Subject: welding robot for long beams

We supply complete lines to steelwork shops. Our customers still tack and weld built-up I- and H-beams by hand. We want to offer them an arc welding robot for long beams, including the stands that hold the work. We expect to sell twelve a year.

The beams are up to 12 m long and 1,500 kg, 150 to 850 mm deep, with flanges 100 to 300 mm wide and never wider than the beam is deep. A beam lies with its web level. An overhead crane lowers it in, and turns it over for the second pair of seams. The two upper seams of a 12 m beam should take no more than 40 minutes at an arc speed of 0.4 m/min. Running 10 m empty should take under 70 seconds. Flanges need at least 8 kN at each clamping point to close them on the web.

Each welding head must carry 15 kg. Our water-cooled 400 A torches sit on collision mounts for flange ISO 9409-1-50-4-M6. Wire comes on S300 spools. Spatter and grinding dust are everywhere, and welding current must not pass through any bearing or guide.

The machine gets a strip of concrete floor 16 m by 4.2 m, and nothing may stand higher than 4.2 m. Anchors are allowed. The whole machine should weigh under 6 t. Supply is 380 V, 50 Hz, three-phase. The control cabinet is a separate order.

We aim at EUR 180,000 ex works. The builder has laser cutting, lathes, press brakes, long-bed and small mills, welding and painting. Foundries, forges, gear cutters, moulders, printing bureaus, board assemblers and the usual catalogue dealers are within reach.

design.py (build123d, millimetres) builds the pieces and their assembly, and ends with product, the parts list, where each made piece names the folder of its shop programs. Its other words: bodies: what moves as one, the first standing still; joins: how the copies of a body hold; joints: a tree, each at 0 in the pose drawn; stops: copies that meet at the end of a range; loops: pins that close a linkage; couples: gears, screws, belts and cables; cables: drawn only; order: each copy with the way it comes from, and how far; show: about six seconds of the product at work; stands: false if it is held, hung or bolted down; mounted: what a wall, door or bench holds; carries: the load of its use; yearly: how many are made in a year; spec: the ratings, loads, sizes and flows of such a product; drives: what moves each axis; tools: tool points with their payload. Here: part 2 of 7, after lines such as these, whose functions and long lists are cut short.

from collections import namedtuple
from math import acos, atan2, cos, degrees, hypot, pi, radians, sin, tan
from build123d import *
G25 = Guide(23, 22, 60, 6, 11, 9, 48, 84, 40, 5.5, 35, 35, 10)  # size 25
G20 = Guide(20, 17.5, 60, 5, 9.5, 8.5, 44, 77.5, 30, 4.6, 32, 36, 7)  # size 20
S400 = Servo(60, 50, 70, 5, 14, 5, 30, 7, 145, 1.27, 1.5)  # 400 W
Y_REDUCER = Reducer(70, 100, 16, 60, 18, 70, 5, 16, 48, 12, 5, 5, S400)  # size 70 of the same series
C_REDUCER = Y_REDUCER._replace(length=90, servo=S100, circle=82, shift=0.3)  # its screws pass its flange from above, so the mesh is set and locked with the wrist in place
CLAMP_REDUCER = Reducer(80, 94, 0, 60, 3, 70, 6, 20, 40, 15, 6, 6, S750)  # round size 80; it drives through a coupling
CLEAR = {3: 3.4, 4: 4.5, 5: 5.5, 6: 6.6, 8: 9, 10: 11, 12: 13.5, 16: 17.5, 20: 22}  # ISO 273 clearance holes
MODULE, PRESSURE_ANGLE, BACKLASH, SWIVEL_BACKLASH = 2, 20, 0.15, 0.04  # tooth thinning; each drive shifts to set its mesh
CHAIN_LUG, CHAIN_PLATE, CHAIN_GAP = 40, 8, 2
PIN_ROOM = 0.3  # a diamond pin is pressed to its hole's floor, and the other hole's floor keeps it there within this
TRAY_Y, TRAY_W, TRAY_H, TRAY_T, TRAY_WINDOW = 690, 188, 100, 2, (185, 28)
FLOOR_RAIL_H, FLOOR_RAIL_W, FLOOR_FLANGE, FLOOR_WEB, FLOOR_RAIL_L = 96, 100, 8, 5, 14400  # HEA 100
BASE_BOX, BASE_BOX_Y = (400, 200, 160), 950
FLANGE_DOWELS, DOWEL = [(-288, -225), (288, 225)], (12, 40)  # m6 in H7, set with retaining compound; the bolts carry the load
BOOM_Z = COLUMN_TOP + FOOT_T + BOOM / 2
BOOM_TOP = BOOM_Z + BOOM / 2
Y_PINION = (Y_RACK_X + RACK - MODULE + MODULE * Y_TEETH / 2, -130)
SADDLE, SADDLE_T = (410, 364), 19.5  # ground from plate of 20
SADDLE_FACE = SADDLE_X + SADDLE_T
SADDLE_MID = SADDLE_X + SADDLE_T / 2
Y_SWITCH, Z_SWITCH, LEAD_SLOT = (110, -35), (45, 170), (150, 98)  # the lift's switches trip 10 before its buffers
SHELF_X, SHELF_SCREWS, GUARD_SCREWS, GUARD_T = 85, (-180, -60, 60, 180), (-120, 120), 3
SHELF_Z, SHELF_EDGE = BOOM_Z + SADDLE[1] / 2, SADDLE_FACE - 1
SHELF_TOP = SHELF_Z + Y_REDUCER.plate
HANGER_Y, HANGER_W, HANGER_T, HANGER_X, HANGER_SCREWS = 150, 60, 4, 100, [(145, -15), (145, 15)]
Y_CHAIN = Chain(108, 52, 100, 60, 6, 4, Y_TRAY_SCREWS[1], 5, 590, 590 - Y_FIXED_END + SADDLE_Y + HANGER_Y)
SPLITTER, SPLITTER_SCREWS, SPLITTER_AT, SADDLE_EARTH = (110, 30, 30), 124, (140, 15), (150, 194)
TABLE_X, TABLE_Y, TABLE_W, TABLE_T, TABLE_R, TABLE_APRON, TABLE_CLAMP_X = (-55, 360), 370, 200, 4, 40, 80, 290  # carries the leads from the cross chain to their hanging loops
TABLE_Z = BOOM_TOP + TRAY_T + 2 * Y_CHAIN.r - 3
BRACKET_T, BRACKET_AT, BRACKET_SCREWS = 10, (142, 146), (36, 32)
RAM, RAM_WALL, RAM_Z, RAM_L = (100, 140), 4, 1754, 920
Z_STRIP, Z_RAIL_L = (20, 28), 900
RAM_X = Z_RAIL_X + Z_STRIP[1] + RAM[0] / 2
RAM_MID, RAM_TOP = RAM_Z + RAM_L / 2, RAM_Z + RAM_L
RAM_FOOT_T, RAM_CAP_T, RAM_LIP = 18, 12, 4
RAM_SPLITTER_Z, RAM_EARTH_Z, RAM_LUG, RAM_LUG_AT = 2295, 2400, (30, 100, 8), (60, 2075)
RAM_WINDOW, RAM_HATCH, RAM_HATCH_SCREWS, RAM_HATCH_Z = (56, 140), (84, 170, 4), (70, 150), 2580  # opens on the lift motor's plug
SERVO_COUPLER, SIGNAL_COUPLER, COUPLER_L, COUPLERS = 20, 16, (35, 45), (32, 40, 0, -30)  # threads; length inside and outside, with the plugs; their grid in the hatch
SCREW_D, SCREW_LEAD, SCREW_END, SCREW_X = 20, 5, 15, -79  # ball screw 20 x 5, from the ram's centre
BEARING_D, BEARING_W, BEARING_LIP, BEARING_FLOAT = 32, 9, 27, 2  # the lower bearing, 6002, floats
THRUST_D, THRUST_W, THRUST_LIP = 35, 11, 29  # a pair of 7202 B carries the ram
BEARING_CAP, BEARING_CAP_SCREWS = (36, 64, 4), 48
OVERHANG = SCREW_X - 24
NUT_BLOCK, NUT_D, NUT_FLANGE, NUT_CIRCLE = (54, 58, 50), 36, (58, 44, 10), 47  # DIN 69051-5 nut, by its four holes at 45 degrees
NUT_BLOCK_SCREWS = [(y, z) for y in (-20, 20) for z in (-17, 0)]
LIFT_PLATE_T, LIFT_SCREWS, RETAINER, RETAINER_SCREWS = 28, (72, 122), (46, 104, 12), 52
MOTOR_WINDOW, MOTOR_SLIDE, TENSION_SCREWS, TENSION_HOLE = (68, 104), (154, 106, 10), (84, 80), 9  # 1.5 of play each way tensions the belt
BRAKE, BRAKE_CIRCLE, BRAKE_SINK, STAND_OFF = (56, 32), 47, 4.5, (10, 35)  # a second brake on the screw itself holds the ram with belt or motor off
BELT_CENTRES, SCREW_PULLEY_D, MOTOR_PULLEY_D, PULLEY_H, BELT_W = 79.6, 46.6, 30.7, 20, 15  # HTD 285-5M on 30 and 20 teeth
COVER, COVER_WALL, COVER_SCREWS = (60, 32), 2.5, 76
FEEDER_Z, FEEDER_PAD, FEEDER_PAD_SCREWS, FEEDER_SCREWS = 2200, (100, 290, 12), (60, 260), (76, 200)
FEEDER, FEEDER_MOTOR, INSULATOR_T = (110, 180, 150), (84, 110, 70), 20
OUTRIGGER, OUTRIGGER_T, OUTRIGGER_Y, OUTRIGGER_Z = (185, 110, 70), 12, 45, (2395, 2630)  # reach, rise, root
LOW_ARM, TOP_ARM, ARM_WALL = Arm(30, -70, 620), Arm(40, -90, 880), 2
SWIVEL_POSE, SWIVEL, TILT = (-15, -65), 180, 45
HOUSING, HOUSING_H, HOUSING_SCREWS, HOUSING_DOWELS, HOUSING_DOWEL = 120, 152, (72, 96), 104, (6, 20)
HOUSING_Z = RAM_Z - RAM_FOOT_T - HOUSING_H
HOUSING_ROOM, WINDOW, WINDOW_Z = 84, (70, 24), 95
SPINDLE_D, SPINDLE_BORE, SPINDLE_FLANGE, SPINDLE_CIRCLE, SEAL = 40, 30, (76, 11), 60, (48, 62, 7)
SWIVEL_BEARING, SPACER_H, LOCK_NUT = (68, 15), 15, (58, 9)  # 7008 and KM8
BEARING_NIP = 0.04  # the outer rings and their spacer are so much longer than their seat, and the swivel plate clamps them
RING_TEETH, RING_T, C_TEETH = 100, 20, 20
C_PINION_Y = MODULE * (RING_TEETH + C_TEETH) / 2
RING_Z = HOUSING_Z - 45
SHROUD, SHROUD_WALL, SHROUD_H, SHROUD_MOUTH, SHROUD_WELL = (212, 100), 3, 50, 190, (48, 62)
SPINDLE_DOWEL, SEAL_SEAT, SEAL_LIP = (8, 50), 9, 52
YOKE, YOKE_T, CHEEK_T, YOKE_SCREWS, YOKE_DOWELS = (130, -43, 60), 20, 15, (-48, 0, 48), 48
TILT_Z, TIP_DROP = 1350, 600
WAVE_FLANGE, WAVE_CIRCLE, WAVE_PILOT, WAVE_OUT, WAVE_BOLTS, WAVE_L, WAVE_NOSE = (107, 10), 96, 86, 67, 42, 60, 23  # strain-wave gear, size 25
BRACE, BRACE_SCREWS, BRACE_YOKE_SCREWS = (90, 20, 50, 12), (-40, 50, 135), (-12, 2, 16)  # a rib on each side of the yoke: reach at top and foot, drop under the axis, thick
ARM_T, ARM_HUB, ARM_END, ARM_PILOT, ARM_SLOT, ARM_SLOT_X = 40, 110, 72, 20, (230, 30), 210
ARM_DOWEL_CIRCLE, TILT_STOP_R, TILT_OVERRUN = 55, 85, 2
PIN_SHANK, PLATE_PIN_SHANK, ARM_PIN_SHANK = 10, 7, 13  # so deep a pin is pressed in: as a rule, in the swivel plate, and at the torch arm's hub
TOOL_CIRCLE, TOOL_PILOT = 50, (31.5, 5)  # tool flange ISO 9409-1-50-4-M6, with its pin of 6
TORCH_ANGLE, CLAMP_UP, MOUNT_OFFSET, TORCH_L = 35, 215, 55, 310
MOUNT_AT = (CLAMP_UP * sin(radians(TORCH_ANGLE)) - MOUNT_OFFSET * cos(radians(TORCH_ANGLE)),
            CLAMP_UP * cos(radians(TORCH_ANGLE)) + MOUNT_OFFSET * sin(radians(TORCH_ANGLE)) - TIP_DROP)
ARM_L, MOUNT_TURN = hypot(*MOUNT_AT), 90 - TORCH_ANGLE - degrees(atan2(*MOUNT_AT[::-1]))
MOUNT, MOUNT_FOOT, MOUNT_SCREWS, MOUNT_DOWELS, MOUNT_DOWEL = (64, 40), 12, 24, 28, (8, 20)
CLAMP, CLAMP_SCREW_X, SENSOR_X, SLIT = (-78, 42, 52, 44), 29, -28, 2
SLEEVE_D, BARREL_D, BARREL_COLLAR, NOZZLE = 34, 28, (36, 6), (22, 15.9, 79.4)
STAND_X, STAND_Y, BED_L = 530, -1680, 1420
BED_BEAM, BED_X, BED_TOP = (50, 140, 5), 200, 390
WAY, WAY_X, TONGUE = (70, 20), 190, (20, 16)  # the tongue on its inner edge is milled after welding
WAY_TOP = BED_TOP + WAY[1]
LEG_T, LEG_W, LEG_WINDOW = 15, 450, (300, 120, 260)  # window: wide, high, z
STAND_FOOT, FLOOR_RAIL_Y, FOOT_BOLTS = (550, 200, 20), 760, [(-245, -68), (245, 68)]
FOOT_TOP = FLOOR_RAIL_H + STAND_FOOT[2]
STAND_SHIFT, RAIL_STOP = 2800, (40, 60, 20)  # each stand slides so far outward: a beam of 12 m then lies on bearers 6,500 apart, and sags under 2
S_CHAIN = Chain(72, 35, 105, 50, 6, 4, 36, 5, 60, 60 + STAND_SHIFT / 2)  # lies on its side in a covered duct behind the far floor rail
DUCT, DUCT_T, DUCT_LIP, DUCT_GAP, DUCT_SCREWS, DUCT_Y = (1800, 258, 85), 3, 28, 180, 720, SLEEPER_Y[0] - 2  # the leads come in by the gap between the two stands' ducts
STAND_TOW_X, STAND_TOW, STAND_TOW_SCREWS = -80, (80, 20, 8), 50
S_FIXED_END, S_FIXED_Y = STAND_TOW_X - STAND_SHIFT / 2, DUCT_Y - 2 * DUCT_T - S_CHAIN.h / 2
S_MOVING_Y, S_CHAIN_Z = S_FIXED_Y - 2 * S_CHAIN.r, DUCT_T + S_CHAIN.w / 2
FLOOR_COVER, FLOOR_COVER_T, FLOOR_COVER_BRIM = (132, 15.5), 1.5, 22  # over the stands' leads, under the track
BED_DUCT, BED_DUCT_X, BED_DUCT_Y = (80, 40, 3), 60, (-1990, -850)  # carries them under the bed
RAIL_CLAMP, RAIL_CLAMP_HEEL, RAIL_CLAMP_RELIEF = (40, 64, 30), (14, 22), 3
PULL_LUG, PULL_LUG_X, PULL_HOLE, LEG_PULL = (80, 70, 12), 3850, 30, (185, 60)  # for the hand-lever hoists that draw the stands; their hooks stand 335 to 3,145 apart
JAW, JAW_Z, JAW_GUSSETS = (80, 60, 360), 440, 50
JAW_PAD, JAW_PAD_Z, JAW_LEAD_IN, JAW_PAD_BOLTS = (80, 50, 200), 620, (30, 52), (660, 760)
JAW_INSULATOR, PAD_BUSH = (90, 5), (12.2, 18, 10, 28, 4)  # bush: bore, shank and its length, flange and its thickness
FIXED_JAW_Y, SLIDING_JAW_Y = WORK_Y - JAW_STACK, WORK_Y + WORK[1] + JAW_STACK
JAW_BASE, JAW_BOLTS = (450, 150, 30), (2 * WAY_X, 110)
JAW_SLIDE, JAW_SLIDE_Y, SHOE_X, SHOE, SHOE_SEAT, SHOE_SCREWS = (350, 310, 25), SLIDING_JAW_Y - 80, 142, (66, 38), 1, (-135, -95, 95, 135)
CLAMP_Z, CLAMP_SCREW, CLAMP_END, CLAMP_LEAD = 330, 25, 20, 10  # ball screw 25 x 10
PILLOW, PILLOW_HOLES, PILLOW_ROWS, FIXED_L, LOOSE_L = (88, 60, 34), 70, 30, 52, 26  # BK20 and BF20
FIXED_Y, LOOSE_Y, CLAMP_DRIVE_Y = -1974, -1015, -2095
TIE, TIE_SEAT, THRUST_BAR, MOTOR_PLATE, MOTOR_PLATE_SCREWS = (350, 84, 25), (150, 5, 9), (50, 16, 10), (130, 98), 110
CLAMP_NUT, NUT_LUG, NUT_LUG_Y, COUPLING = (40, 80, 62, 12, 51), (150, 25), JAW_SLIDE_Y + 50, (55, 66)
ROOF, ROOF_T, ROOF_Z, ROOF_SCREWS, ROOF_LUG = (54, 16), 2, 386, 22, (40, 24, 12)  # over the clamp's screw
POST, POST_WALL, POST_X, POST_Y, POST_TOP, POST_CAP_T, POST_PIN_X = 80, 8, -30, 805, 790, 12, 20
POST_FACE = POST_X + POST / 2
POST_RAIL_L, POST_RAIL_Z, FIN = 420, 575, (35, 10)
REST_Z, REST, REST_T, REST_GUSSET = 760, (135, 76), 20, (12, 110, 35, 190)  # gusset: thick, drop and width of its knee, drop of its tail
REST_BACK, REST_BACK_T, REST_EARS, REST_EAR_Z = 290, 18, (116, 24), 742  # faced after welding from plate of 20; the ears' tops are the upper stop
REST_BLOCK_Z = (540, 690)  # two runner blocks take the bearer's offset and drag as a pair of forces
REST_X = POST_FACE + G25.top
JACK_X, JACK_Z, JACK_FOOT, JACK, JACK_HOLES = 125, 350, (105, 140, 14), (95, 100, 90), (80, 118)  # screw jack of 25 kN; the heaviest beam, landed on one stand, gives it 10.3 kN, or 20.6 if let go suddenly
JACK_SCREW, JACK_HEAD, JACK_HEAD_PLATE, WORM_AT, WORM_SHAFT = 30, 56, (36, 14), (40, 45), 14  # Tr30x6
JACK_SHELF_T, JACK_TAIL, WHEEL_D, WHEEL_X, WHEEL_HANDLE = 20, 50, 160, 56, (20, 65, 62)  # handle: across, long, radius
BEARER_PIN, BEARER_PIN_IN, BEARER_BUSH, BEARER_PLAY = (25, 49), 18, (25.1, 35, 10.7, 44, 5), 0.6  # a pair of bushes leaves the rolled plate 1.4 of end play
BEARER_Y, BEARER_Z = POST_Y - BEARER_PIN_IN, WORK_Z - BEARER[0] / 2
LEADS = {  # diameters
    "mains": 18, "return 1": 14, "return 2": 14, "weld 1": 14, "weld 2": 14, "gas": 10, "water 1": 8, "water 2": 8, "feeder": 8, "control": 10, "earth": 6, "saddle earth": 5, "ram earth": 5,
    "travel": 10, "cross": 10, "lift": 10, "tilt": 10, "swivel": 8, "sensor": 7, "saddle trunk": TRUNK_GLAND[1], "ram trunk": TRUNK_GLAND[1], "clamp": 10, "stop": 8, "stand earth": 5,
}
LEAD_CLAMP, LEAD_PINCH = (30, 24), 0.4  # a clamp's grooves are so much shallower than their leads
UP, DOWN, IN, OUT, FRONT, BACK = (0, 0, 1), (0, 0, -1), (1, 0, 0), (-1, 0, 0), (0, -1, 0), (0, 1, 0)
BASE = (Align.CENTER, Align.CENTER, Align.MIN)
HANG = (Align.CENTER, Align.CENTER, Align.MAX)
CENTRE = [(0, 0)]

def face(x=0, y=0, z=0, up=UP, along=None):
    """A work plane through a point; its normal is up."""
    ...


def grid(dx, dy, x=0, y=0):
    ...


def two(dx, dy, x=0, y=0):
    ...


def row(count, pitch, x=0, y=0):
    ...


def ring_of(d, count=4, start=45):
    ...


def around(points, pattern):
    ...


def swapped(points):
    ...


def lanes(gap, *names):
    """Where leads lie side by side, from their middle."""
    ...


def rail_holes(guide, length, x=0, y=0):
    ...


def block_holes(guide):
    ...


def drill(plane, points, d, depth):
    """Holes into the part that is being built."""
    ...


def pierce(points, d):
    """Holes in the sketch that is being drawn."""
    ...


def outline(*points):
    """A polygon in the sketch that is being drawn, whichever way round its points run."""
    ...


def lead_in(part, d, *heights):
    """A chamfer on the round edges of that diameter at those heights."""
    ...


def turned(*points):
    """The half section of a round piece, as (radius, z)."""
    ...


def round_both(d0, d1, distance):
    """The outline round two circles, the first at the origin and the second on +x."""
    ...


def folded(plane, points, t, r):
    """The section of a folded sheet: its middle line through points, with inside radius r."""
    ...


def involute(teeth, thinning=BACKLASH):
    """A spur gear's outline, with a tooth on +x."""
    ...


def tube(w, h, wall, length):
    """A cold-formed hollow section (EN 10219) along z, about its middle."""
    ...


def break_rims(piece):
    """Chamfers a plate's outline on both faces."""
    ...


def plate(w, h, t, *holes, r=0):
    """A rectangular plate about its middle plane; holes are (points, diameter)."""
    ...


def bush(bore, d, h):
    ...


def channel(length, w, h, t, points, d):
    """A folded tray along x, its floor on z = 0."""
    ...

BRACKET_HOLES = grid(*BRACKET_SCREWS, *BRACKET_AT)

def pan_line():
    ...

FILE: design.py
def make_saddle_guard():
    """A folded pan under the boom; x is from the boom's centre."""
    t = GUARD_T
    with BuildPart() as guard:
        extrude(folded(Plane.XZ, pan_line(), t, t), amount=SADDLE[0] / 2 - 1, both=True)
        drill(face(z=t), [(SADDLE_MID, y) for y in GUARD_SCREWS], CLEAR[6], t)
    return guard.part


def make_shelf():
    """Carries the cross drive over its rack; x is from the boom's centre."""
    with BuildPart() as shelf:
        with BuildSketch():
            with Locations(((SHELF_X + SHELF_EDGE) / 2, 0)):
                RectangleRounded(SHELF_EDGE - SHELF_X, SADDLE[0], 5)
            pierce([Y_PINION], Y_REDUCER.pilot)
            pierce(around([Y_PINION], ring_of(Y_REDUCER.circle)), CLEAR[Y_REDUCER.screw])
            pierce([(SADDLE_MID, y) for y in SHELF_SCREWS], 7)  # the play sets the backlash
            pierce(around([(0, HANGER_Y)], HANGER_SCREWS), 6)
            pierce(two(0, SPLITTER_SCREWS, *SPLITTER_AT), 4)
            pierce([SADDLE_EARTH], 6)
            with Locations(LEAD_SLOT):
                SlotOverall(60, 16, mode=Mode.SUBTRACT)  # for the lift switches' leads
        extrude(amount=Y_REDUCER.plate / 2, both=True)
        lead_in(shelf, Y_REDUCER.pilot, -Y_REDUCER.plate / 2, Y_REDUCER.plate / 2)  # the right one lies the other way up
    return shelf.part


HANGER_H = BOOM_TOP + TRAY_T + 2 * Y_CHAIN.r + Y_CHAIN.h + CHAIN_GAP + CHAIN_PLATE - SHELF_TOP


def hanger_line():
    t = HANGER_T
    return [(170, t / 2), (HANGER_X, t / 2), (HANGER_X, HANGER_H + t / 2), (-66, HANGER_H + t / 2)]


def make_chain_hanger():
    """Takes the moving end of the boom's energy chain; x is from the boom's centre."""
    with BuildPart() as hanger:
        extrude(folded(Plane.XZ, hanger_line(), HANGER_T, HANGER_T), amount=HANGER_W / 2, both=True)
        drill(face(z=HANGER_T), HANGER_SCREWS, CLEAR[6], HANGER_T)
        drill(face(z=HANGER_H + HANGER_T), two(Y_CHAIN.lugs, 0), CLEAR[5], HANGER_T)
    return hanger.part


TABLE_LANES = lanes(3, "gas", "water 1", "feeder", "weld 1", "weld 2", "water 2", "ram trunk", "swivel", "ram earth", "sensor", "tilt", "lift")
LOOP_LANES = lanes(3, "ram trunk", "swivel", "ram earth", "sensor", "tilt", "lift")


def clamp_span(places):
    return round(max(places.values()) - min(places.values())) + 30


def lead_clamp(places):
    """Squeezes leads that lie side by side along x on z = 0"""
    (w, h), span = LEAD_CLAMP, clamp_span(places)
    with BuildPart() as clamp:
        with BuildSketch():
            RectangleRounded(w, span + 14, 4)
            pierce(two(0, span), CLEAR[5])
        extrude(amount=h)
        with BuildSketch(Plane.YZ):
            for name, y in places.items():
                with Locations((y, 0)):
                    SlotOverall(2 * (LEADS[name] - LEAD_PINCH), LEADS[name], rotation=90)
        extrude(amount=w, both=True, mode=Mode.SUBTRACT)
    return clamp.part


def make_table_clamp():
    return lead_clamp(TABLE_LANES)


TABLE_HOLES = two(0, clamp_span(TABLE_LANES), x=TABLE_CLAMP_X)


def table_line():
    (x0, x1), t = TABLE_X, TABLE_T
    return [(x0, -t / 2), (x1 - t / 2, -t / 2), (x1 - t / 2, -TABLE_APRON)]


def make_cable_table():
    """Bears twelve leads over the cross rack and the boom's edge, and lets them down over its rolled edge; its top is z = 0, x is from the boom's centre"""
    with BuildPart() as table:
        extrude(folded(Plane.XZ, table_line(), TABLE_T, TABLE_R), amount=TABLE_W / 2, both=True)
        drill(face(), TABLE_HOLES, 5, TABLE_T)
    return table.part


def make_cable_bracket():
    """Reaches from the saddle's face over its shield, and under the cable table; x and y are the saddle's"""
    (x, y), top, (near, _), (far, _) = BRACKET_AT, TABLE_Z - TABLE_T - BOOM_Z, *two(TABLE_W, 0, x=TABLE_Y)
    dx, dy = [side / 2 + 16 for side in BRACKET_SCREWS]
    with BuildPart() as bracket:
        with BuildSketch() as shape:
            outline((x - dx, y - dy), (x + dx, y - dy), (x + dx, y + dy), (far, top - 20), (far, top), (near, top), (x - dx, y + 2 * dy))
            fillet(shape.vertices(), 5)
            pierce(BRACKET_HOLES, CLEAR[8])
        extrude(amount=BRACKET_T / 2, both=True)
    return bracket.part


NUT_BLOCK_FOOT = SADDLE_FACE - RAM_X - SCREW_X


def make_nut_block():
    """Holds the lift's ball nut on the saddle; the origin is on the screw"""
    w, d, h = NUT_BLOCK
    with BuildPart() as block:
        with Locations((NUT_BLOCK_FOOT + w / 2, 0)):
            Box(w, d, h)
        drill(face(z=h / 2), CENTRE, NUT_D, h)
        lead_in(block, NUT_D, h / 2)
        drill(face(z=h / 2), ring_of(NUT_CIRCLE), 6, 16)
        drill(face(NUT_BLOCK_FOOT, up=OUT, along=FRONT), NUT_BLOCK_SCREWS, 6, 15)
    return block.part


# ================================================================ ram
def make_ram():
    back = face(y=RAM[1] / 2, up=BACK, along=OUT)
    with BuildPart() as ram:
        add(tube(*RAM, RAM_WALL, RAM_L))
        with BuildSketch(back), Locations((0, RAM_HATCH_Z - RAM_MID)):
            RectangleRounded(*RAM_WINDOW, 10)
        extrude(amount=-RAM_WALL, mode=Mode.SUBTRACT)
        drill(back, grid(*RAM_HATCH_SCREWS, y=RAM_HATCH_Z - RAM_MID), 4, RAM_WALL)
        drill(back, [*two(0, SPLITTER_SCREWS, y=RAM_SPLITTER_Z - RAM_MID), (0, RAM_EARTH_Z - RAM_MID)], 4, RAM_WALL)
    return ram.part


SERVO_COUPLERS, SIGNAL_COUPLERS = grid(*COUPLERS)[:2], grid(*COUPLERS)[2:]  # lift and tilt; collision switch and seam sensor
RAM_LUG_HOLES = two(0, clamp_span(LOOP_LANES))


def make_ram_hatch():
    """Shuts the ram's window, and carries the couplers into which the lift's pigtail and the wrist's harness are plugged"""
    return plate(*RAM_HATCH, (grid(*RAM_HATCH_SCREWS), CLEAR[4]), (SERVO_COUPLERS, SERVO_COUPLER), (SIGNAL_COUPLERS, SIGNAL_COUPLER), r=6)


def make_ram_lug():
    """The signal leads' loop is clamped to it"""
    return plate(*RAM_LUG, (RAM_LUG_HOLES, 5))


def make_ram_clamp():
    return lead_clamp(LOOP_LANES)


def make_ram_strip():
    """Seat of a lift rail, milled and tapped after welding"""
    with BuildPart() as strip:
        Box(Z_RAIL_L, *Z_STRIP)
        drill(face(z=Z_STRIP[1] / 2), rail_holes(G20, Z_RAIL_L), G20.screw, 17)
    return strip.part


CAP_HOLES = two(0, BEARING_CAP_SCREWS)


def make_ram_foot():
    """Carries the wrist, and the ball screw's lower bearing, which goes in from below."""
    with BuildPart() as foot:
        with BuildSketch():
            with Locations(((OVERHANG + HOUSING / 2) / 2, 0)):
                RectangleRounded(HOUSING / 2 - OVERHANG, RAM[1] + 2 * RAM_LIP, 8)
            pierce(CENTRE, 60)
            pierce(grid(*HOUSING_SCREWS), 8)
            pierce(two(0, HOUSING_DOWELS), HOUSING_DOWEL[0])
            pierce([(SCREW_X, 0)], BEARING_D)
            pierce(around([(SCREW_X, 0)], CAP_HOLES), 5)
        extrude(amount=RAM_FOOT_T / 2, both=True)
        lead_in(foot, BEARING_D, -RAM_FOOT_T / 2)
    return foot.part


def make_bearing_cap():
    """Shuts the lower bearing's seat and backs its spring"""
    return plate(*BEARING_CAP, (CAP_HOLES, CLEAR[5]), r=6)


LIFT_MOTOR_X = SCREW_X + BELT_CENTRES


def make_ram_cap():
    """The lift motor hangs through it, with its plug toward +y"""
    with BuildPart() as cap:
        with BuildSketch():
            RectangleRounded(RAM[0] + 2 * RAM_LIP, RAM[1] + 2 * RAM_LIP, 8)
            with Locations((LIFT_MOTOR_X, 0)):
                RectangleRounded(S400.frame + 8, S400.frame + 8, 6, mode=Mode.SUBTRACT)
                RectangleRounded(32, 116, 6, mode=Mode.SUBTRACT)
            pierce(grid(*LIFT_SCREWS), 8)
        extrude(amount=RAM_CAP_T / 2, both=True)
    return cap.part


TENSION_HOLES = grid(*TENSION_SCREWS, x=LIFT_MOTOR_X)
BRAKE_HOLES = ring_of(BRAKE_CIRCLE, 3, 0)
COVER_HOLES = two(0, COVER_SCREWS, x=SCREW_X + BELT_CENTRES / 2 - 25)


def make_lift_plate():
    """Holds the ball screw's thrust bearings and its brake; the lift motor and its plug pass its window."""
    under = face(up=DOWN)
    end = RAM[0] / 2 + RAM_LIP
    with BuildPart() as lift:
        with BuildSketch():
            with Locations(((OVERHANG + end) / 2, 0)):
                Rectangle(end - OVERHANG, 145)
            pierce([(SCREW_X, 0)], THRUST_LIP)
            with Locations((LIFT_MOTOR_X, 0)):
                RectangleRounded(*MOTOR_WINDOW, 7, mode=Mode.SUBTRACT)
            pierce(TENSION_HOLES, 6)
            pierce(grid(*LIFT_SCREWS), CLEAR[8])
        extrude(amount=LIFT_PLATE_T)
        drill(under, [(SCREW_X, 0)], THRUST_D, 2 * THRUST_W)
        lead_in(lift, THRUST_D, 0)
        drill(under, two(0, RETAINER_SCREWS, x=SCREW_X), 5, 17)
        drill(face(SCREW_X, z=LIFT_PLATE_T), BRAKE_HOLES, 4, 13)
    return lift.part


def make_motor_slide():
    """Carries the lift motor, slides to tension the belt, and comes out upward with the motor; x is from the ram's centre"""
    w, d, t = MOTOR_SLIDE
    with BuildPart() as slide:
        with BuildSketch():
            with Locations((OVERHANG + 2 + w / 2, 0)):
                RectangleRounded(w, d, 6)
            pierce([(SCREW_X, 0)], 30)
            pierce([(LIFT_MOTOR_X, 0)], S400.pilot)
            pierce(around([(LIFT_MOTOR_X, 0)], ring_of(S400.circle)), S400.screw)
            pierce(TENSION_HOLES, TENSION_HOLE)
            pierce(COVER_HOLES, 4)
        extrude(amount=t / 2, both=True)
        lead_in(slide, S400.pilot, -t / 2)
    return slide.part


def make_retainer():
    """Keeps the thrust bearings' outer rings in their seat, trips the upper limit switch and meets the upper buffers; the origin is on the screw"""
    w, d, t = RETAINER
    with BuildPart() as retainer:
        with BuildSketch():
            with Locations((OVERHANG - SCREW_X + w / 2, 0)):
                RectangleRounded(w, d, 2)
            pierce(CENTRE, THRUST_LIP)
            pierce(two(0, RETAINER_SCREWS), CLEAR[5])
        extrude(amount=t / 2, both=True)
    return retainer.part


def make_belt_cover():
    """x is from the ram's centre."""
    w, h = COVER
    middle = (SCREW_X + BELT_CENTRES / 2, 0)
    with BuildPart() as cover:
        with BuildSketch(), Locations(middle):
            SlotCenterToCenter(BELT_CENTRES, w)
        extrude(amount=h)
        fillet(cover.edges().group_by(Axis.Z)[-1], 5)
        with BuildSketch(), Locations((COVER_HOLES[0][0], 0)):
            SlotCenterToCenter(COVER_SCREWS, 14, rotation=90)
        extrude(amount=4)
        with BuildSketch(), Locations(middle):
            SlotCenterToCenter(BELT_CENTRES, w - 2 * COVER_WALL)
        extrude(amount=h - COVER_WALL - 1, mode=Mode.SUBTRACT)
        drill(face(z=4), COVER_HOLES, CLEAR[4], 4)
    return cover.part


def make_feeder_pad():
    return plate(*FEEDER_PAD, (grid(*FEEDER_PAD_SCREWS), 6), r=8)


def make_feeder_insulator():
    """Keeps the feeder's welding voltage off the ram"""
    return plate(*FEEDER_PAD[:2], INSULATOR_T, (grid(*FEEDER_PAD_SCREWS), CLEAR[6]), (grid(*FEEDER_SCREWS), 6))


def make_outrigger():
    """Carries a white arm; x is from the ram's wall, y from the middle of its root."""
    reach, rise, root = OUTRIGGER
    seat = 20
    with BuildPart() as outrigger:
        with BuildSketch():
            outline((0, -root / 2), (reach + seat, rise - 35), (reach + seat, rise), (reach - seat, rise), (0, root / 2))
        extrude(amount=OUTRIGGER_T / 2, both=True)
        drill(face(reach, rise, up=BACK), CENTRE, 6, 20)
    return outrigger.part


def liner_arm(arm):
    """Along z, about its middle; the screws' heads pass its top, +y, and bear on its floor."""
    with BuildPart() as piece:
        add(tube(arm.side, arm.side, ARM_WALL, arm.length))
        top, holes = face(y=arm.side / 2, up=BACK), two(0, 2 * OUTRIGGER_Y, y=arm.front + arm.length / 2)
        drill(top, holes, CLEAR[6], arm.side)
        drill(top, holes, 11, ARM_WALL)
    return piece.part


def make_top_arm():
    return liner_arm(TOP_ARM)


def make_low_arm():
    return liner_arm(LOW_ARM)


# ================================================================ wrist
BEARING_STACK = 2 * SWIVEL_BEARING[1] + SPACER_H
HOUSING_SHOULDER = 12


def make_swivel_housing():
    top, under = face(z=HOUSING_H), face(up=DOWN)
    with BuildPart() as housing:
        Box(HOUSING, HOUSING, HOUSING_H, align=BASE)
        drill(under, CENTRE, SWIVEL_BEARING[0], BEARING_STACK - BEARING_NIP)
        lead_in(housing, SWIVEL_BEARING[0], 0)
        drill(under, CENTRE, SEAL[1], BEARING_STACK + HOUSING_SHOULDER)
        drill(top, CENTRE, HOUSING_ROOM, HOUSING_H - BEARING_STACK - HOUSING_SHOULDER)
        drill(top, grid(*HOUSING_SCREWS), CLEAR[8], HOUSING_H)
        drill(top, two(0, HOUSING_DOWELS), HOUSING_DOWEL[0], 16)
        drill(under, two(HOUSING_DOWELS, 0), HOUSING_DOWEL[0], HOUSING_DOWEL[1] - PLATE_PIN_SHANK + PIN_ROOM)
        with BuildSketch(face(y=-HOUSING / 2, z=WINDOW_Z, up=FRONT)):
            SlotOverall(*WINDOW, rotation=90)
        extrude(amount=-HOUSING / 2, mode=Mode.SUBTRACT)
    return housing.part


def shroud_outline(grow):
    """Round the ring gear, and the swivel drive on +y."""
    return round_both(SHROUD[0] + 2 * grow, SHROUD[1] + 2 * grow, C_PINION_Y).rotate(Axis.Z, 90)


def shroud_screws(grow):
    """The places of the shroud's four screws, so far outside its inner wall."""
    ring, nose, z = SHROUD[0] / 2 + grow, C_PINION_Y + SHROUD[1] / 2 + grow, -C_REDUCER.plate / 2
    return [face(ring, 0, z, IN), face(-ring, 0, z, OUT), face(0, -ring, z, FRONT), face(0, nose, z, BACK)]


def make_swivel_plate():
    """Clamps the bearings' outer rings, holds the seal, and is the lid of the gear's shroud; the swivel drive shifts on it to take the play out of the mesh. Its top is z = 0."""
    r, top, gap = C_REDUCER, face(), 0.3
    with BuildPart() as swivel:
        with BuildSketch():
            add(shroud_outline(-gap))
            pierce(CENTRE, SEAL_LIP)
            pierce(grid(*HOUSING_SCREWS), CLEAR[8])
            pierce([(0, C_PINION_Y)], r.pilot + 2 * r.shift)
            pierce(around([(0, C_PINION_Y)], ring_of(r.circle)), r.screw)
        extrude(amount=-r.plate)
        drill(top, CENTRE, SEAL[1], SEAL_SEAT)
        lead_in(swivel, SEAL[1], 0)
        drill(top, two(HOUSING_DOWELS, 0), HOUSING_DOWEL[0], PLATE_PIN_SHANK)
        for place in shroud_screws(-gap):
            drill(place, CENTRE, 4, 13)
    return swivel.part


def make_pinion_guard():
    """A smooth shroud round ring gear and pinion: it keeps fingers, spatter and the torch hose off the teeth. Its rim is z = 0."""
    wall, (well, deep) = SHROUD_WALL, SHROUD_WELL
    with BuildPart() as guard:
        extrude(shroud_outline(wall), amount=SHROUD_H, dir=DOWN)
        fillet(guard.edges().group_by(Axis.Z)[0], wall)
        with Locations(*shroud_screws(0)):
            Cylinder(5, wall + 0.5, align=BASE)
        with Locations((0, C_PINION_Y)):
            Cylinder(well / 2 + wall, deep, align=HANG)
        extrude(shroud_outline(0), amount=SHROUD_H - wall, dir=DOWN, mode=Mode.SUBTRACT)
        drill(face(), [(0, C_PINION_Y)], well, deep - wall)
        drill(face(), CENTRE, SHROUD_MOUTH, SHROUD_H)
        for place in shroud_screws(wall + 0.5):
            drill(place, CENTRE, CLEAR[4], 2 * wall)
    return guard.part


SPINDLE_FOOT, SPINDLE_PILOT, SPINDLE_THREAD = RING_Z + RING_T - HOUSING_Z, RING_T + 8, 13
SPINDLE_DOWEL_AT = [(0, SPINDLE_CIRCLE / 2)]


def spindle_section():
    """The outside from the pilot up, as (radius, z); z = 0 is the lower bearing's shoulder."""
    r, flange, top, c = SPINDLE_D / 2, SPINDLE_FLANGE[0] / 2, BEARING_STACK + SPINDLE_THREAD, 1
    low, high = SPINDLE_FOOT, SPINDLE_FOOT + SPINDLE_FLANGE[1]
    return [(r - c, low - SPINDLE_PILOT), (r, low - SPINDLE_PILOT + c), (r, low), (flange, low), (flange, high), (SEAL[0] / 2, high), (SEAL[0] / 2, -c), (SEAL[0] / 2 - c / 2, 0),
            (r, 0), (r, BEARING_STACK - 1), (r - 1.2, BEARING_STACK - 1), (r - 1.2, BEARING_STACK + 2), (r, BEARING_STACK + 2), (r, top - c), (r - c, top)]


def make_spindle():
    """Its bore passes the wrist's harness with its plugs on; its pilot and a dowel locate ring gear and yoke; thread M40x1.5 for the lock nut"""
    outside = spindle_section()
    with BuildPart() as spindle:
        revolve(turned(*outside, (SPINDLE_BORE / 2, outside[-1][1]), (SPINDLE_BORE / 2, outside[0][1])), Axis.Z)
        drill(face(z=SPINDLE_FOOT, up=DOWN), ring_of(SPINDLE_CIRCLE, 6, 0), 6, SPINDLE_FLANGE[1])
        drill(face(z=SPINDLE_FOOT, up=DOWN, along=OUT), SPINDLE_DOWEL_AT, SPINDLE_DOWEL[0], SPINDLE_FLANGE[1])
    return spindle.part


INNER_SPACER, OUTER_SPACER = (SPINDLE_D + 0.2, 47), (61, SWIVEL_BEARING[0] - 0.2)


def make_inner_spacer():
    """Ground to one length with the outer spacer, so that the matched bearings keep their preload"""
    return bush(*INNER_SPACER, SPACER_H)


def make_outer_spacer():
    """Ground to suit its housing and its two bearings, so that the stack has its nip within 0.01 whatever the rings' widths"""
    return bush(*OUTER_SPACER, SPACER_H)


def make_ring_gear():
    with BuildPart() as gear:
        extrude(involute(RING_TEETH, SWIVEL_BACKLASH), amount=RING_T, dir=UP)
        top = face(z=RING_T)
        drill(top, CENTRE, SPINDLE_D, RING_T)
        lead_in(gear, SPINDLE_D, RING_T)
        drill(top, SPINDLE_DOWEL_AT, SPINDLE_DOWEL[0], RING_T)
        drill(top, ring_of(SPINDLE_CIRCLE, 6, 0), CLEAR[6], RING_T)
        drill(top, ring_of(140, 8, 0), 36, RING_T)  # lightening
    return gear.part


def make_yoke():
    w, front, back = YOKE
    with BuildPart() as yoke:
        with BuildSketch():
            with Locations((0, (front + back) / 2)):
                Rectangle(w, back - front)
            pierce(CENTRE, SPINDLE_D)
            pierce(ring_of(SPINDLE_CIRCLE, 6, 0), CLEAR[6])
            pierce(SPINDLE_DOWEL_AT, SPINDLE_DOWEL[0])
        extrude(amount=YOKE_T / 2, both=True)
        lead_in(yoke, SPINDLE_D, YOKE_T / 2)
        drill(face(y=front, up=FRONT), [(x, 0) for x in YOKE_SCREWS], 6, 20)
        drill(face(y=front, up=FRONT), two(YOKE_DOWELS, 0), HOUSING_DOWEL[0], PIN_SHANK)
        for x, way in ((-w / 2, OUT), (w / 2, IN)):
            drill(face(x, up=way), [(y, 0) for y in BRACE_YOKE_SCREWS], 6, 20)
    return yoke.part


WAVE_CASE_HOLES, WAVE_OUT_HOLES = ring_of(WAVE_CIRCLE, 10, 0), ring_of(WAVE_BOLTS, 8, 0)
CHEEK_SEAT, CHEEK_TOP = RING_Z - YOKE_T / 2 - TILT_Z, RING_Z - TILT_Z - 2
BRACES = two(YOKE[0] + BRACE[3], 0)
BRACE_HOLES = around(BRACES, [(0, z) for z in BRACE_SCREWS])
ARM_DOWEL_ANGLE = 180 / len(WAVE_OUT_HOLES)
ARM_DOWEL_AT = ring_of(ARM_DOWEL_CIRCLE, 1, ARM_DOWEL_ANGLE)
TOOL_HOLES, TOOL_PIN = [around([(ARM_L, 0)], ring_of(TOOL_CIRCLE, count, start + MOUNT_TURN)) for count, start in ((4, 45), (1, 0))]
ARM_FLANK = degrees(acos((ARM_HUB - ARM_END) / 2 / ARM_L) - acos((ARM_HUB + DOWEL[0]) / 2 / TILT_STOP_R))  # from the arm's middle to a pin that its flank touches
TILT_STOPS = [ring_of(2 * TILT_STOP_R, 1, degrees(atan2(*MOUNT_AT[::-1])) + s * (TILT + TILT_OVERRUN + ARM_FLANK))[0] for s in (-1, 1)]


def make_cheek():
    """Hangs from the yoke and carries the tilt gear and the arm's two stop pins; the origin is on the tilt axis."""
    half = YOKE[0] / 2
    neck = [(half + BRACE[3] + 3, CHEEK_TOP - 2 * YOKE_T), (half, CHEEK_TOP - YOKE_T), (half, CHEEK_TOP)]  # it turns past the pinion's guard
    with BuildPart() as cheek:
        with BuildSketch() as shape:
            outline((-125, 85), (-125, -20), (35, -165), (135, -45), (105, 80), *neck, *[(-x, y) for x, y in neck[::-1]])
            fillet(shape.vertices(), 10)
            pierce(CENTRE, WAVE_PILOT)
            pierce(WAVE_CASE_HOLES, 5)
            pierce(TILT_STOPS, DOWEL[0])
            pierce([(x, CHEEK_SEAT) for x in YOKE_SCREWS] + BRACE_HOLES, CLEAR[6])
        extrude(amount=CHEEK_T / 2, both=True)
        lead_in(cheek, WAVE_PILOT, -CHEEK_T / 2)
        drill(face(0, CHEEK_SEAT, -CHEEK_T / 2, DOWN), two(YOKE_DOWELS, 0), HOUSING_DOWEL[0], HOUSING_DOWEL[1] - PIN_SHANK + PIN_ROOM)
    return cheek.part


def make_cheek_rib():
    """Two of them close cheek and yoke to a channel; x is the yoke's y, and y is up from the tilt axis"""
    (reach, foot, drop, t), edge = BRACE, YOKE[1]
    with BuildPart() as rib:
        with BuildSketch() as shape:
            outline((edge, -drop), (edge + foot, -drop), (edge + reach, CHEEK_SEAT - YOKE_T), (edge + reach, CHEEK_TOP), (edge, CHEEK_TOP))
            fillet(shape.vertices(), 3)
            pierce([(x, CHEEK_SEAT) for x in BRACE_YOKE_SCREWS], CLEAR[6])
        extrude(amount=t / 2, both=True)
        drill(face(edge, up=OUT), [(y, 0) for y in BRACE_SCREWS], 6, 20)
    return rib.part


def make_torch_arm():
    """From the tilt axis, along +x, to the tool flange."""
    with BuildPart() as arm:
        with BuildSketch():
            add(round_both(ARM_HUB, ARM_END, ARM_L))
            pierce(CENTRE, ARM_PILOT)
            pierce(WAVE_OUT_HOLES, CLEAR[8])
            pierce([(ARM_L, 0)], TOOL_PILOT[0])
            with Locations((ARM_SLOT_X, 0)):
                SlotOverall(*ARM_SLOT, mode=Mode.SUBTRACT)
        extrude(amount=ARM_T / 2, both=True)
        for points, d, depth in ((TOOL_HOLES, 6, 20), (TOOL_PIN, HOUSING_DOWEL[0], PIN_SHANK), (ARM_DOWEL_AT, HOUSING_DOWEL[0], ARM_PIN_SHANK)):
            drill(face(z=depth - ARM_T / 2), points, d, depth)
        for d in (ARM_PILOT, TOOL_PILOT[0]):
            lead_in(arm, d, -ARM_T / 2)
    return arm.part

def make_torch_clamp():
    """A slit clamp; z is the torch's axis."""
    x0, x1, w, h = CLAMP
    back = face(y=w / 2, up=BACK)
    with BuildPart() as clamp:
        with BuildSketch():
            with Locations(((x0 + x1) / 2, 0)):
                Rectangle(x1 - x0, w)
            Circle(SLEEVE_D / 2, mode=Mode.SUBTRACT)
            Rectangle(x1, SLIT, align=(Align.MIN, Align.CENTER), mode=Mode.SUBTRACT)
        extrude(amount=h / 2, both=True)
        lead_in(clamp, SLEEVE_D, h / 2)
        drill(back, [(CLAMP_SCREW_X, 0)], 6, w)
        drill(back, [(CLAMP_SCREW_X, 0)], CLEAR[6], w / 2)
        drill(back, two(0, MOUNT_SCREWS, x=-MOUNT_OFFSET), CLEAR[6], w)
        drill(back, two(0, MOUNT_SCREWS, x=SENSOR_X), 5, 16)
        drill(face(y=-w / 2, up=FRONT), two(MOUNT_DOWELS, 0, x=-MOUNT_OFFSET), MOUNT_DOWEL[0], MOUNT_DOWEL[1] / 2 + PIN_ROOM)
    return clamp.part


SLEEVE_COLLAR = (40, 4)


def make_torch_sleeve():
    """Insulates the torch from its clamp; slit, so that the clamp's grip passes through"""
    h = CLAMP[3]
    with BuildPart() as sleeve:
        Cylinder(SLEEVE_D / 2, h)
        with Locations((0, 0, h / 2)):
            Cylinder(SLEEVE_COLLAR[0] / 2, SLEEVE_COLLAR[1], align=BASE)
        Cylinder(BARREL_D / 2, 2 * h, mode=Mode.SUBTRACT)
        Box(SLEEVE_COLLAR[0], SLIT, 2 * h, align=(Align.MIN, Align.CENTER, Align.CENTER), mode=Mode.SUBTRACT)
    return sleeve.part


# ================================================================ stands
FOOT_HOLD_DOWN = two(LEG_WINDOW[0], 0, y=FLOOR_RAIL_Y - (BED_L + LEG_T) / 2)  # screws hold the plate there for chamfering; the leg covers them


def make_stand_foot():
    return plate(*STAND_FOOT, (FOOT_BOLTS, CLEAR[12]), (FOOT_HOLD_DOWN, CLEAR[6]), r=15)


def make_rail_stop():
    """Ends a stand's way on the far floor rail before its chain is taut"""
    return plate(*RAIL_STOP)


def make_pull_lug():
    """Stands on a floor rail and takes the hook of a hand-lever hoist; y is up"""
    w, h, t = PULL_LUG
    with BuildPart() as lug:
        with BuildSketch() as shape:
            Rectangle(w, h)
            fillet(shape.vertices().sort_by(Axis.Y)[-2:], 20)
            pierce([(0, 8)], PULL_HOLE)
        extrude(amount=t / 2, both=True)
    return lug.part


def duct_line():
    (_, w, h), t = DUCT, DUCT_T
    return [(t / 2 - w, h), (t / 2 - w, t / 2), (-t / 2, t / 2), (-t / 2, h - t / 2), (DUCT_LIP, h - t / 2)]


DUCT_LID_HOLES, DUCT_ANCHORS = row(3, DUCT_SCREWS, y=DUCT_LIP / 2), row(3, DUCT_SCREWS, y=-DUCT[1] / 2)
DUCT_LID_X = [-DUCT[0] / 2, -3 * DUCT[0] / 2]


def make_chain_duct():
    """Two in a row guide a stand's chain; y = 0 is the back of the wall that takes its fixed end, and the floor's holes take the site's anchors"""
    (length, _, h), t, fixed = DUCT, DUCT_T, S_FIXED_END - STAND_X - DUCT_LID_X[1] + DUCT_GAP / 2
    with BuildPart() as duct:
        extrude(folded(Plane.YZ, duct_line(), t, t), amount=length / 2, both=True)
        drill(face(z=t), DUCT_ANCHORS, CLEAR[8], t)
        drill(face(z=h), around(two(DUCT_GAP, 0), DUCT_LID_HOLES), 5, t)
        drill(face(z=S_CHAIN_Z, up=BACK), grid(2 * fixed, S_CHAIN.lugs), S_CHAIN.screw, t)
    return duct.part


def make_duct_lid():
    """Leaves a slot along the duct's front for the stand's tow and leads"""
    edge = S_MOVING_Y + STAND_TOW[1] / 2 + 3 - DUCT_Y
    with BuildPart() as lid:
        with BuildSketch():
            with Locations((0, (edge + DUCT_LIP) / 2)):
                Rectangle(DUCT[0] - 1, DUCT_LIP - edge)
            pierce(DUCT_LID_HOLES, CLEAR[5])
        extrude(amount=DUCT_T)
    return lid.part


def floor_cover_line():
    (w, h), t = FLOOR_COVER, FLOOR_COVER_T
    half = [(-w / 2 - FLOOR_COVER_BRIM, t / 2), ((t - w) / 2, t / 2), ((t - w) / 2, h - t / 2)]
    return half + [(-y, z) for y, z in half[::-1]]


FLOOR_COVER_L = BASE_BOX_Y - BASE_BOX[1] / 2 - DUCT_Y


def make_floor_cover():
    """A hat section along x; the site's anchors go through its brims"""
    with BuildPart() as cover:
        extrude(folded(Plane.YZ, floor_cover_line(), FLOOR_COVER_T, FLOOR_COVER_T), amount=FLOOR_COVER_L / 2, both=True)
        drill(face(z=FLOOR_COVER_T), grid(600, FLOOR_COVER[0] + FLOOR_COVER_BRIM), CLEAR[6], FLOOR_COVER_T)
    return cover.part


def make_stand_tow():
    """Reaches from the far foot over the duct's slot; the origin is over the chain's moving end"""
    l, w, t = STAND_TOW
    with BuildPart() as tow:
        with Locations((0, w / 2)):
            Box(l, S_MOVING_Y + w / 2 - STAND_Y - FLOOR_RAIL_Y - STAND_FOOT[1] / 2, t, align=(Align.CENTER, Align.MAX, Align.MIN))
        drill(face(z=t), two(STAND_TOW_SCREWS, 0), CLEAR[6], t)
    return tow.part


def make_bed_duct():
    return tube(*BED_DUCT, BED_DUCT_Y[1] - BED_DUCT_Y[0])


RAIL_CLAMP_STEP = FOOT_BOLTS[1][1] - FLOOR_RAIL_W / 2 - 1


def make_rail_clamp():
    """Draws the foot down on the floor rail: it rocks on its heel, and the nose toward -y bites under the rail's flange"""
    w, l, h = RAIL_CLAMP
    with BuildPart() as clamp:
        with Locations((0, RAIL_CLAMP_HEEL[1] - l / 2)):
            Box(w, l, h, align=HANG)
        with Locations((0, RAIL_CLAMP_HEEL[0])):
            Box(w, l, RAIL_CLAMP_RELIEF, align=(Align.CENTER, Align.MAX, Align.MAX), mode=Mode.SUBTRACT)
        with Locations((0, -RAIL_CLAMP_STEP)):
            Box(w, l, FLOOR_FLANGE, align=(Align.CENTER, Align.MAX, Align.MAX), mode=Mode.SUBTRACT)
        drill(face(), CENTRE, 12, h)
    return clamp.part


def make_stand_leg():
    """Ties the bed's end; y is from the foot."""
    h, half = WAY_TOP - FOOT_TOP - 6, LEG_W / 2 + 10
    with BuildPart() as leg:
        with BuildSketch():
            outline((-half + 30, 0), (half - 30, 0), (half, h - 170), (half, h), (-half, h), (-half, h - 170))
            with Locations((0, LEG_WINDOW[2] - FOOT_TOP)):
                RectangleRounded(*LEG_WINDOW[:2], 20, mode=Mode.SUBTRACT)
            pierce(two(2 * LEG_PULL[0], 0, y=LEG_PULL[1]), PULL_HOLE)
        extrude(amount=LEG_T / 2, both=True)
        break_rims(leg)
    return leg.part


def make_bed_beam():
    return tube(*BED_BEAM, BED_L)


JAW_BASE_Y = FIXED_JAW_Y + 10 - JAW_BASE[1] / 2


def make_way():
    """The pale bar on which the jaw slides, welded along both sides to its beam; x is along the bed. The tongue, on -y, is bare and greased."""
    w, t = WAY
    top = face(z=t / 2)
    with BuildPart() as way:
        with Locations((0, w / 2)):
            Box(BED_L - 2, w - TONGUE[0], t, align=(Align.CENTER, Align.MAX, Align.CENTER))
        Box(BED_L - 2, w, TONGUE[1])
        drill(top, CENTRE, 15, t)  # takes the welding jig's pin
        drill(top, two(JAW_BOLTS[1], 0, x=JAW_BASE_Y - STAND_Y), 12, t)
    return way.part


def make_bed_tie():
    """Carries a bearing block or the motor plate between the beams, on a seat at z = 0 that is milled with the ways; the seat's shoulder takes the screw's thrust,
    and a spare thread the earth screw"""
    (w, d, t), (seat_w, deep, r) = TIE, TIE_SEAT
    with BuildPart() as tie:
        with Locations((0, 0, deep)):
            Box(w, d, t, align=HANG)
        with BuildSketch(), Locations((0, FIXED_L / 2 - d / 2)):
            RectangleRounded(seat_w, d, r)
        extrude(amount=deep, mode=Mode.SUBTRACT)
        drill(face(), around(two(PILLOW_HOLES, 0), swapped(row(3, PILLOW_ROWS / 2))) + two(MOTOR_PLATE_SCREWS, 0), 8, t)
    return tie.part


def make_thrust_bar():
    """Takes the clamp's force behind the fixed jaw's base, so that no bolt holds it by friction"""
    return plate(*THRUST_BAR)


ROOF_SEAT = ROOF_Z - ROOF_T
MOTOR_PLATE_EAVES = ROOF_SEAT - CLAMP_Z - ROOF[1] - 2
ROOF_Y = (CLAMP_DRIVE_Y - 10, STAND_Y + BED_L / 2 - 3)
MOTOR_PLATE_Y, ROOF_LUG_Y = CLAMP_DRIVE_Y + CLAMP_REDUCER.plate / 2, STAND_Y + (BED_L - ROOF_LUG[1]) / 2
ROOF_HOLES = around([(0, MOTOR_PLATE_Y), (0, ROOF_LUG_Y)], two(ROOF_SCREWS, 0))
MOTOR_PLATE_SIDE = [(MOTOR_PLATE[0] / 2, -MOTOR_PLATE[1] / 2), (MOTOR_PLATE[0] / 2, MOTOR_PLATE_EAVES), (ROOF_LUG[0] / 2, MOTOR_PLATE_EAVES), (ROOF_LUG[0] / 2, ROOF_SEAT - CLAMP_Z)]
MOTOR_PLATE_OUTLINE = MOTOR_PLATE_SIDE + [(-x, y) for x, y in MOTOR_PLATE_SIDE[::-1]]


def make_clamp_motor_plate():
    """The origin is on the screw; the roof rests on its crown"""
    r = CLAMP_REDUCER
    with BuildPart() as motor_plate:
        with BuildSketch():
            outline(*MOTOR_PLATE_OUTLINE)
            pierce(CENTRE, r.pilot)
            pierce(ring_of(r.circle), CLEAR[r.screw])
        extrude(amount=r.plate / 2, both=True)
        lead_in(motor_plate, r.pilot, r.plate / 2)
        drill(face(y=MOTOR_PLATE_EAVES, up=BACK), two(MOTOR_PLATE_SCREWS, 0), CLEAR[8], MOTOR_PLATE[1])
        drill(face(y=ROOF_SEAT - CLAMP_Z, up=BACK), two(ROOF_SCREWS, 0), 5, 15)
    return motor_plate.part


def make_screw_roof():
    """Keeps spatter and scale off the clamp's screw and bearings; it passes through the nut's lug. It is drawn upside down, x along the bed"""
    return channel(ROOF_Y[1] - ROOF_Y[0], *ROOF, ROOF_T, [(y - sum(ROOF_Y) / 2, x) for x, y in ROOF_HOLES], CLEAR[5])


def make_roof_lug():
    """Carries the roof's far end"""
    return plate(*ROOF_LUG, (two(ROOF_SCREWS, 0), 5))


def make_jaw():
    """Its face is y = 0."""
    w, d, h = JAW
    with BuildPart() as jaw:
        Box(w, d, h, align=(Align.CENTER, Align.MIN, Align.MIN))
        drill(face(z=-JAW_Z, up=FRONT), [(0, z) for z in JAW_PAD_BOLTS], PAD_BUSH[1], d)
    return jaw.part


def make_jaw_pad():
    """Bare steel that grips the flange and takes the welding current; its slope leads a hanging beam in. Its face is y = 0; the return's thread is in its foot."""
    (w, d, h), (back, rise) = JAW_PAD, JAW_LEAD_IN
    with BuildPart() as pad:
        with BuildSketch(Plane.YZ):
            outline((0, 0), (d, 0), (d, h), (back, h), (0, h - rise))
        extrude(amount=w / 2, both=True)
        drill(face(0, d, -JAW_PAD_Z, BACK, OUT), [(0, z) for z in JAW_PAD_BOLTS], 12, 28)
        drill(face(y=d / 2, up=DOWN), CENTRE, 10, 28)
    return pad.part


def make_jaw_insulator():
    """Parts a pad from its jaw, so that no welding current enters the stand; y is from the pad's middle"""
    h = JAW_PAD[2]
    return plate(JAW_INSULATOR[0], h, JAW_INSULATOR[1], ([(0, z - JAW_PAD_Z - h / 2) for z in JAW_PAD_BOLTS], CLEAR[12]))


def make_jaw_base():
    return plate(*JAW_BASE, (grid(*JAW_BOLTS), CLEAR[12]))


SHOE_TOP = JAW_Z - JAW_SLIDE[2] + SHOE_SEAT
SHOE_BACK, SHOE_PLAY = 35, 0.15
SHOE_SEAT_X = SHOE_X - SHOE_BACK - 2
SHOE_HOLES = around(two(2 * SHOE_X, 0), [(0, y) for y in SHOE_SCREWS])


def make_jaw_slide():
    """The shoes' seats are milled after welding, with the nut's bore."""
    w, l, t = JAW_SLIDE
    with BuildPart() as slide:
        add(plate(w, l, t, (SHOE_HOLES, CLEAR[10]), r=10))
        break_rims(slide)
        with Locations(*[(x, 0, -t / 2) for x, _ in two(w, 0)]):
            Box(w - 2 * SHOE_SEAT_X, l, SHOE_SEAT, align=BASE, mode=Mode.SUBTRACT)
    return slide.part


TONGUE_TOP = WAY_TOP - (WAY[1] - TONGUE[1]) / 2


def make_shoe():
    """Grips the way's tongue from above and below; y is from its screws, z = 0 is its top"""
    w, h = SHOE
    with BuildPart() as shoe:
        with Locations((0, -SHOE_BACK)):
            Box(JAW_SLIDE[1], w, h, align=(Align.CENTER, Align.MIN, Align.MAX))
        with Locations((0, WAY_X - WAY[0] / 2 - SHOE_X - SHOE_PLAY, TONGUE_TOP - SHOE_TOP)):
            Box(JAW_SLIDE[1], w, TONGUE[1] + SHOE_PLAY, align=(Align.CENTER, Align.MIN, Align.MAX), mode=Mode.SUBTRACT)
        drill(face(), [(x, 0) for x in SHOE_SCREWS], 10, 28)
    return shoe.part


def make_nut_lug():
    """Hangs under the jaw's slide, round the screw's roof; the origin is on the screw"""
    (w, t), gap = NUT_LUG, 3
    top = JAW_Z - JAW_SLIDE[2] - CLAMP_Z
    with BuildPart() as lug:
        with BuildSketch():
            outline((-33, -33), (33, -33), (w / 2, top - 30), (w / 2, top), (-w / 2, top), (-w / 2, top - 30))
            pierce(CENTRE, CLAMP_NUT[0])
            pierce(ring_of(CLAMP_NUT[4]), 6)
            with Locations((0, ROOF_Z - CLAMP_Z - ROOF[1] / 2)):
                RectangleRounded(ROOF[0] + 2 * gap, ROOF[1] + 2 * gap, gap, mode=Mode.SUBTRACT)
        extrude(amount=t / 2, both=True)
        lead_in(lug, CLAMP_NUT[0], -t / 2)
    return lug.part


POST_L = POST_TOP - FOOT_TOP


def make_post():
    with BuildPart() as post:
        add(tube(POST, POST, POST_WALL, POST_L))
        drill(face(POST / 2, up=IN, along=UP), rail_holes(G25, POST_RAIL_L, x=POST_RAIL_Z - FOOT_TOP - POST_L / 2), G25.screw, POST_WALL)
    return post.part


def make_post_cap():
    """The rest rises between its two horns, until they stop the ears of the rest's back; x is from the post's centre."""
    gap, rear, tip = 3, -POST / 2 - 5, REST_X + REST_BACK_T - POST_X
    with BuildPart() as cap:
        with BuildSketch():
            with Locations(((rear + tip) / 2, 0)):
                RectangleRounded(tip - rear, REST_EARS[0] + 2 * gap, 6)
            with Locations((tip, 0)):
                RectangleRounded(2 * (REST_BACK_T + gap), REST[1] + 2 * gap, gap, mode=Mode.SUBTRACT)
            pierce([(POST_PIN_X, 0)], DOWEL[0])
        extrude(amount=POST_CAP_T / 2, both=True)
    return cap.part


def make_post_fin():
    """Stiffens the post on its outer side; y is from the foot."""
    w, t = FIN
    with BuildPart() as fin:
        with BuildSketch():
            outline((0, 0), (0, POST_L - 20), (-10, POST_L - 20), (-w, POST_L - 100), (-w, 230), (-w - 70, 130), (-w - 70, 0))
        extrude(amount=t / 2, both=True)
    return fin.part


JACK_SHELF = (JACK_X + JACK_FOOT[0] / 2 - POST_FACE, 2 * (POST_Y - BED_L / 2 - LEG_T))


def make_jack_shelf():
    """The origin is on the jack's screw, which comes in through the fork"""
    with BuildPart() as shelf:
        with BuildSketch():
            with Locations((JACK_FOOT[0] / 2 - JACK_SHELF[0] / 2, 0)):
                Rectangle(*JACK_SHELF)
            SlotCenterPoint((JACK_FOOT[0] / 2, 0), (0, 0), JACK_SCREW + 8, mode=Mode.SUBTRACT)
            pierce(grid(*JACK_HOLES), 10)
        extrude(amount=JACK_SHELF_T / 2, both=True)
    return shelf.part


def make_rest_back():
    """x is up, from its middle; the bearer's pin stands in it, toward the bed, and is welded from behind."""
    middle, (span, ear) = REST_Z - REST_BACK / 2, REST_EARS
    with BuildPart() as back:
        with BuildSketch():
            Rectangle(REST_BACK, REST[1])
            with Locations((REST_EAR_Z - ear / 2 - middle, 0)):
                RectangleRounded(ear, span, 3)
            pierce(around([(z - middle, 0) for z in REST_BLOCK_Z], block_holes(G25)), CLEAR[G25.screw])
            pierce([(BEARER_Z - middle, -BEARER_PIN_IN)], BEARER_PIN[0])
        extrude(amount=REST_BACK_T / 2, both=True)
    return back.part


def make_rest_top():
    return plate(*REST, REST_T, (two(JACK_HEAD, 0, x=JACK_X - REST_X - REST[0] / 2), CLEAR[8]), r=5)


def make_rest_gusset():
    reach, (t, drop, knee, tail) = REST[0] - REST_BACK_T - 5, REST_GUSSET
    with BuildPart() as gusset:
        with BuildSketch():
            outline((0, 0), (reach, 0), (reach, -12), (knee, -drop), (8, -tail), (0, -tail))
        extrude(amount=t / 2, both=True)
    return gusset.part


def make_bearer_pin():
    """Bright round bar"""
    d, length = BEARER_PIN
    with BuildPart() as pin:
        Cylinder(d / 2, length, align=BASE)
        drill(face(z=length), CENTRE, 8, 24)
    return pin.part
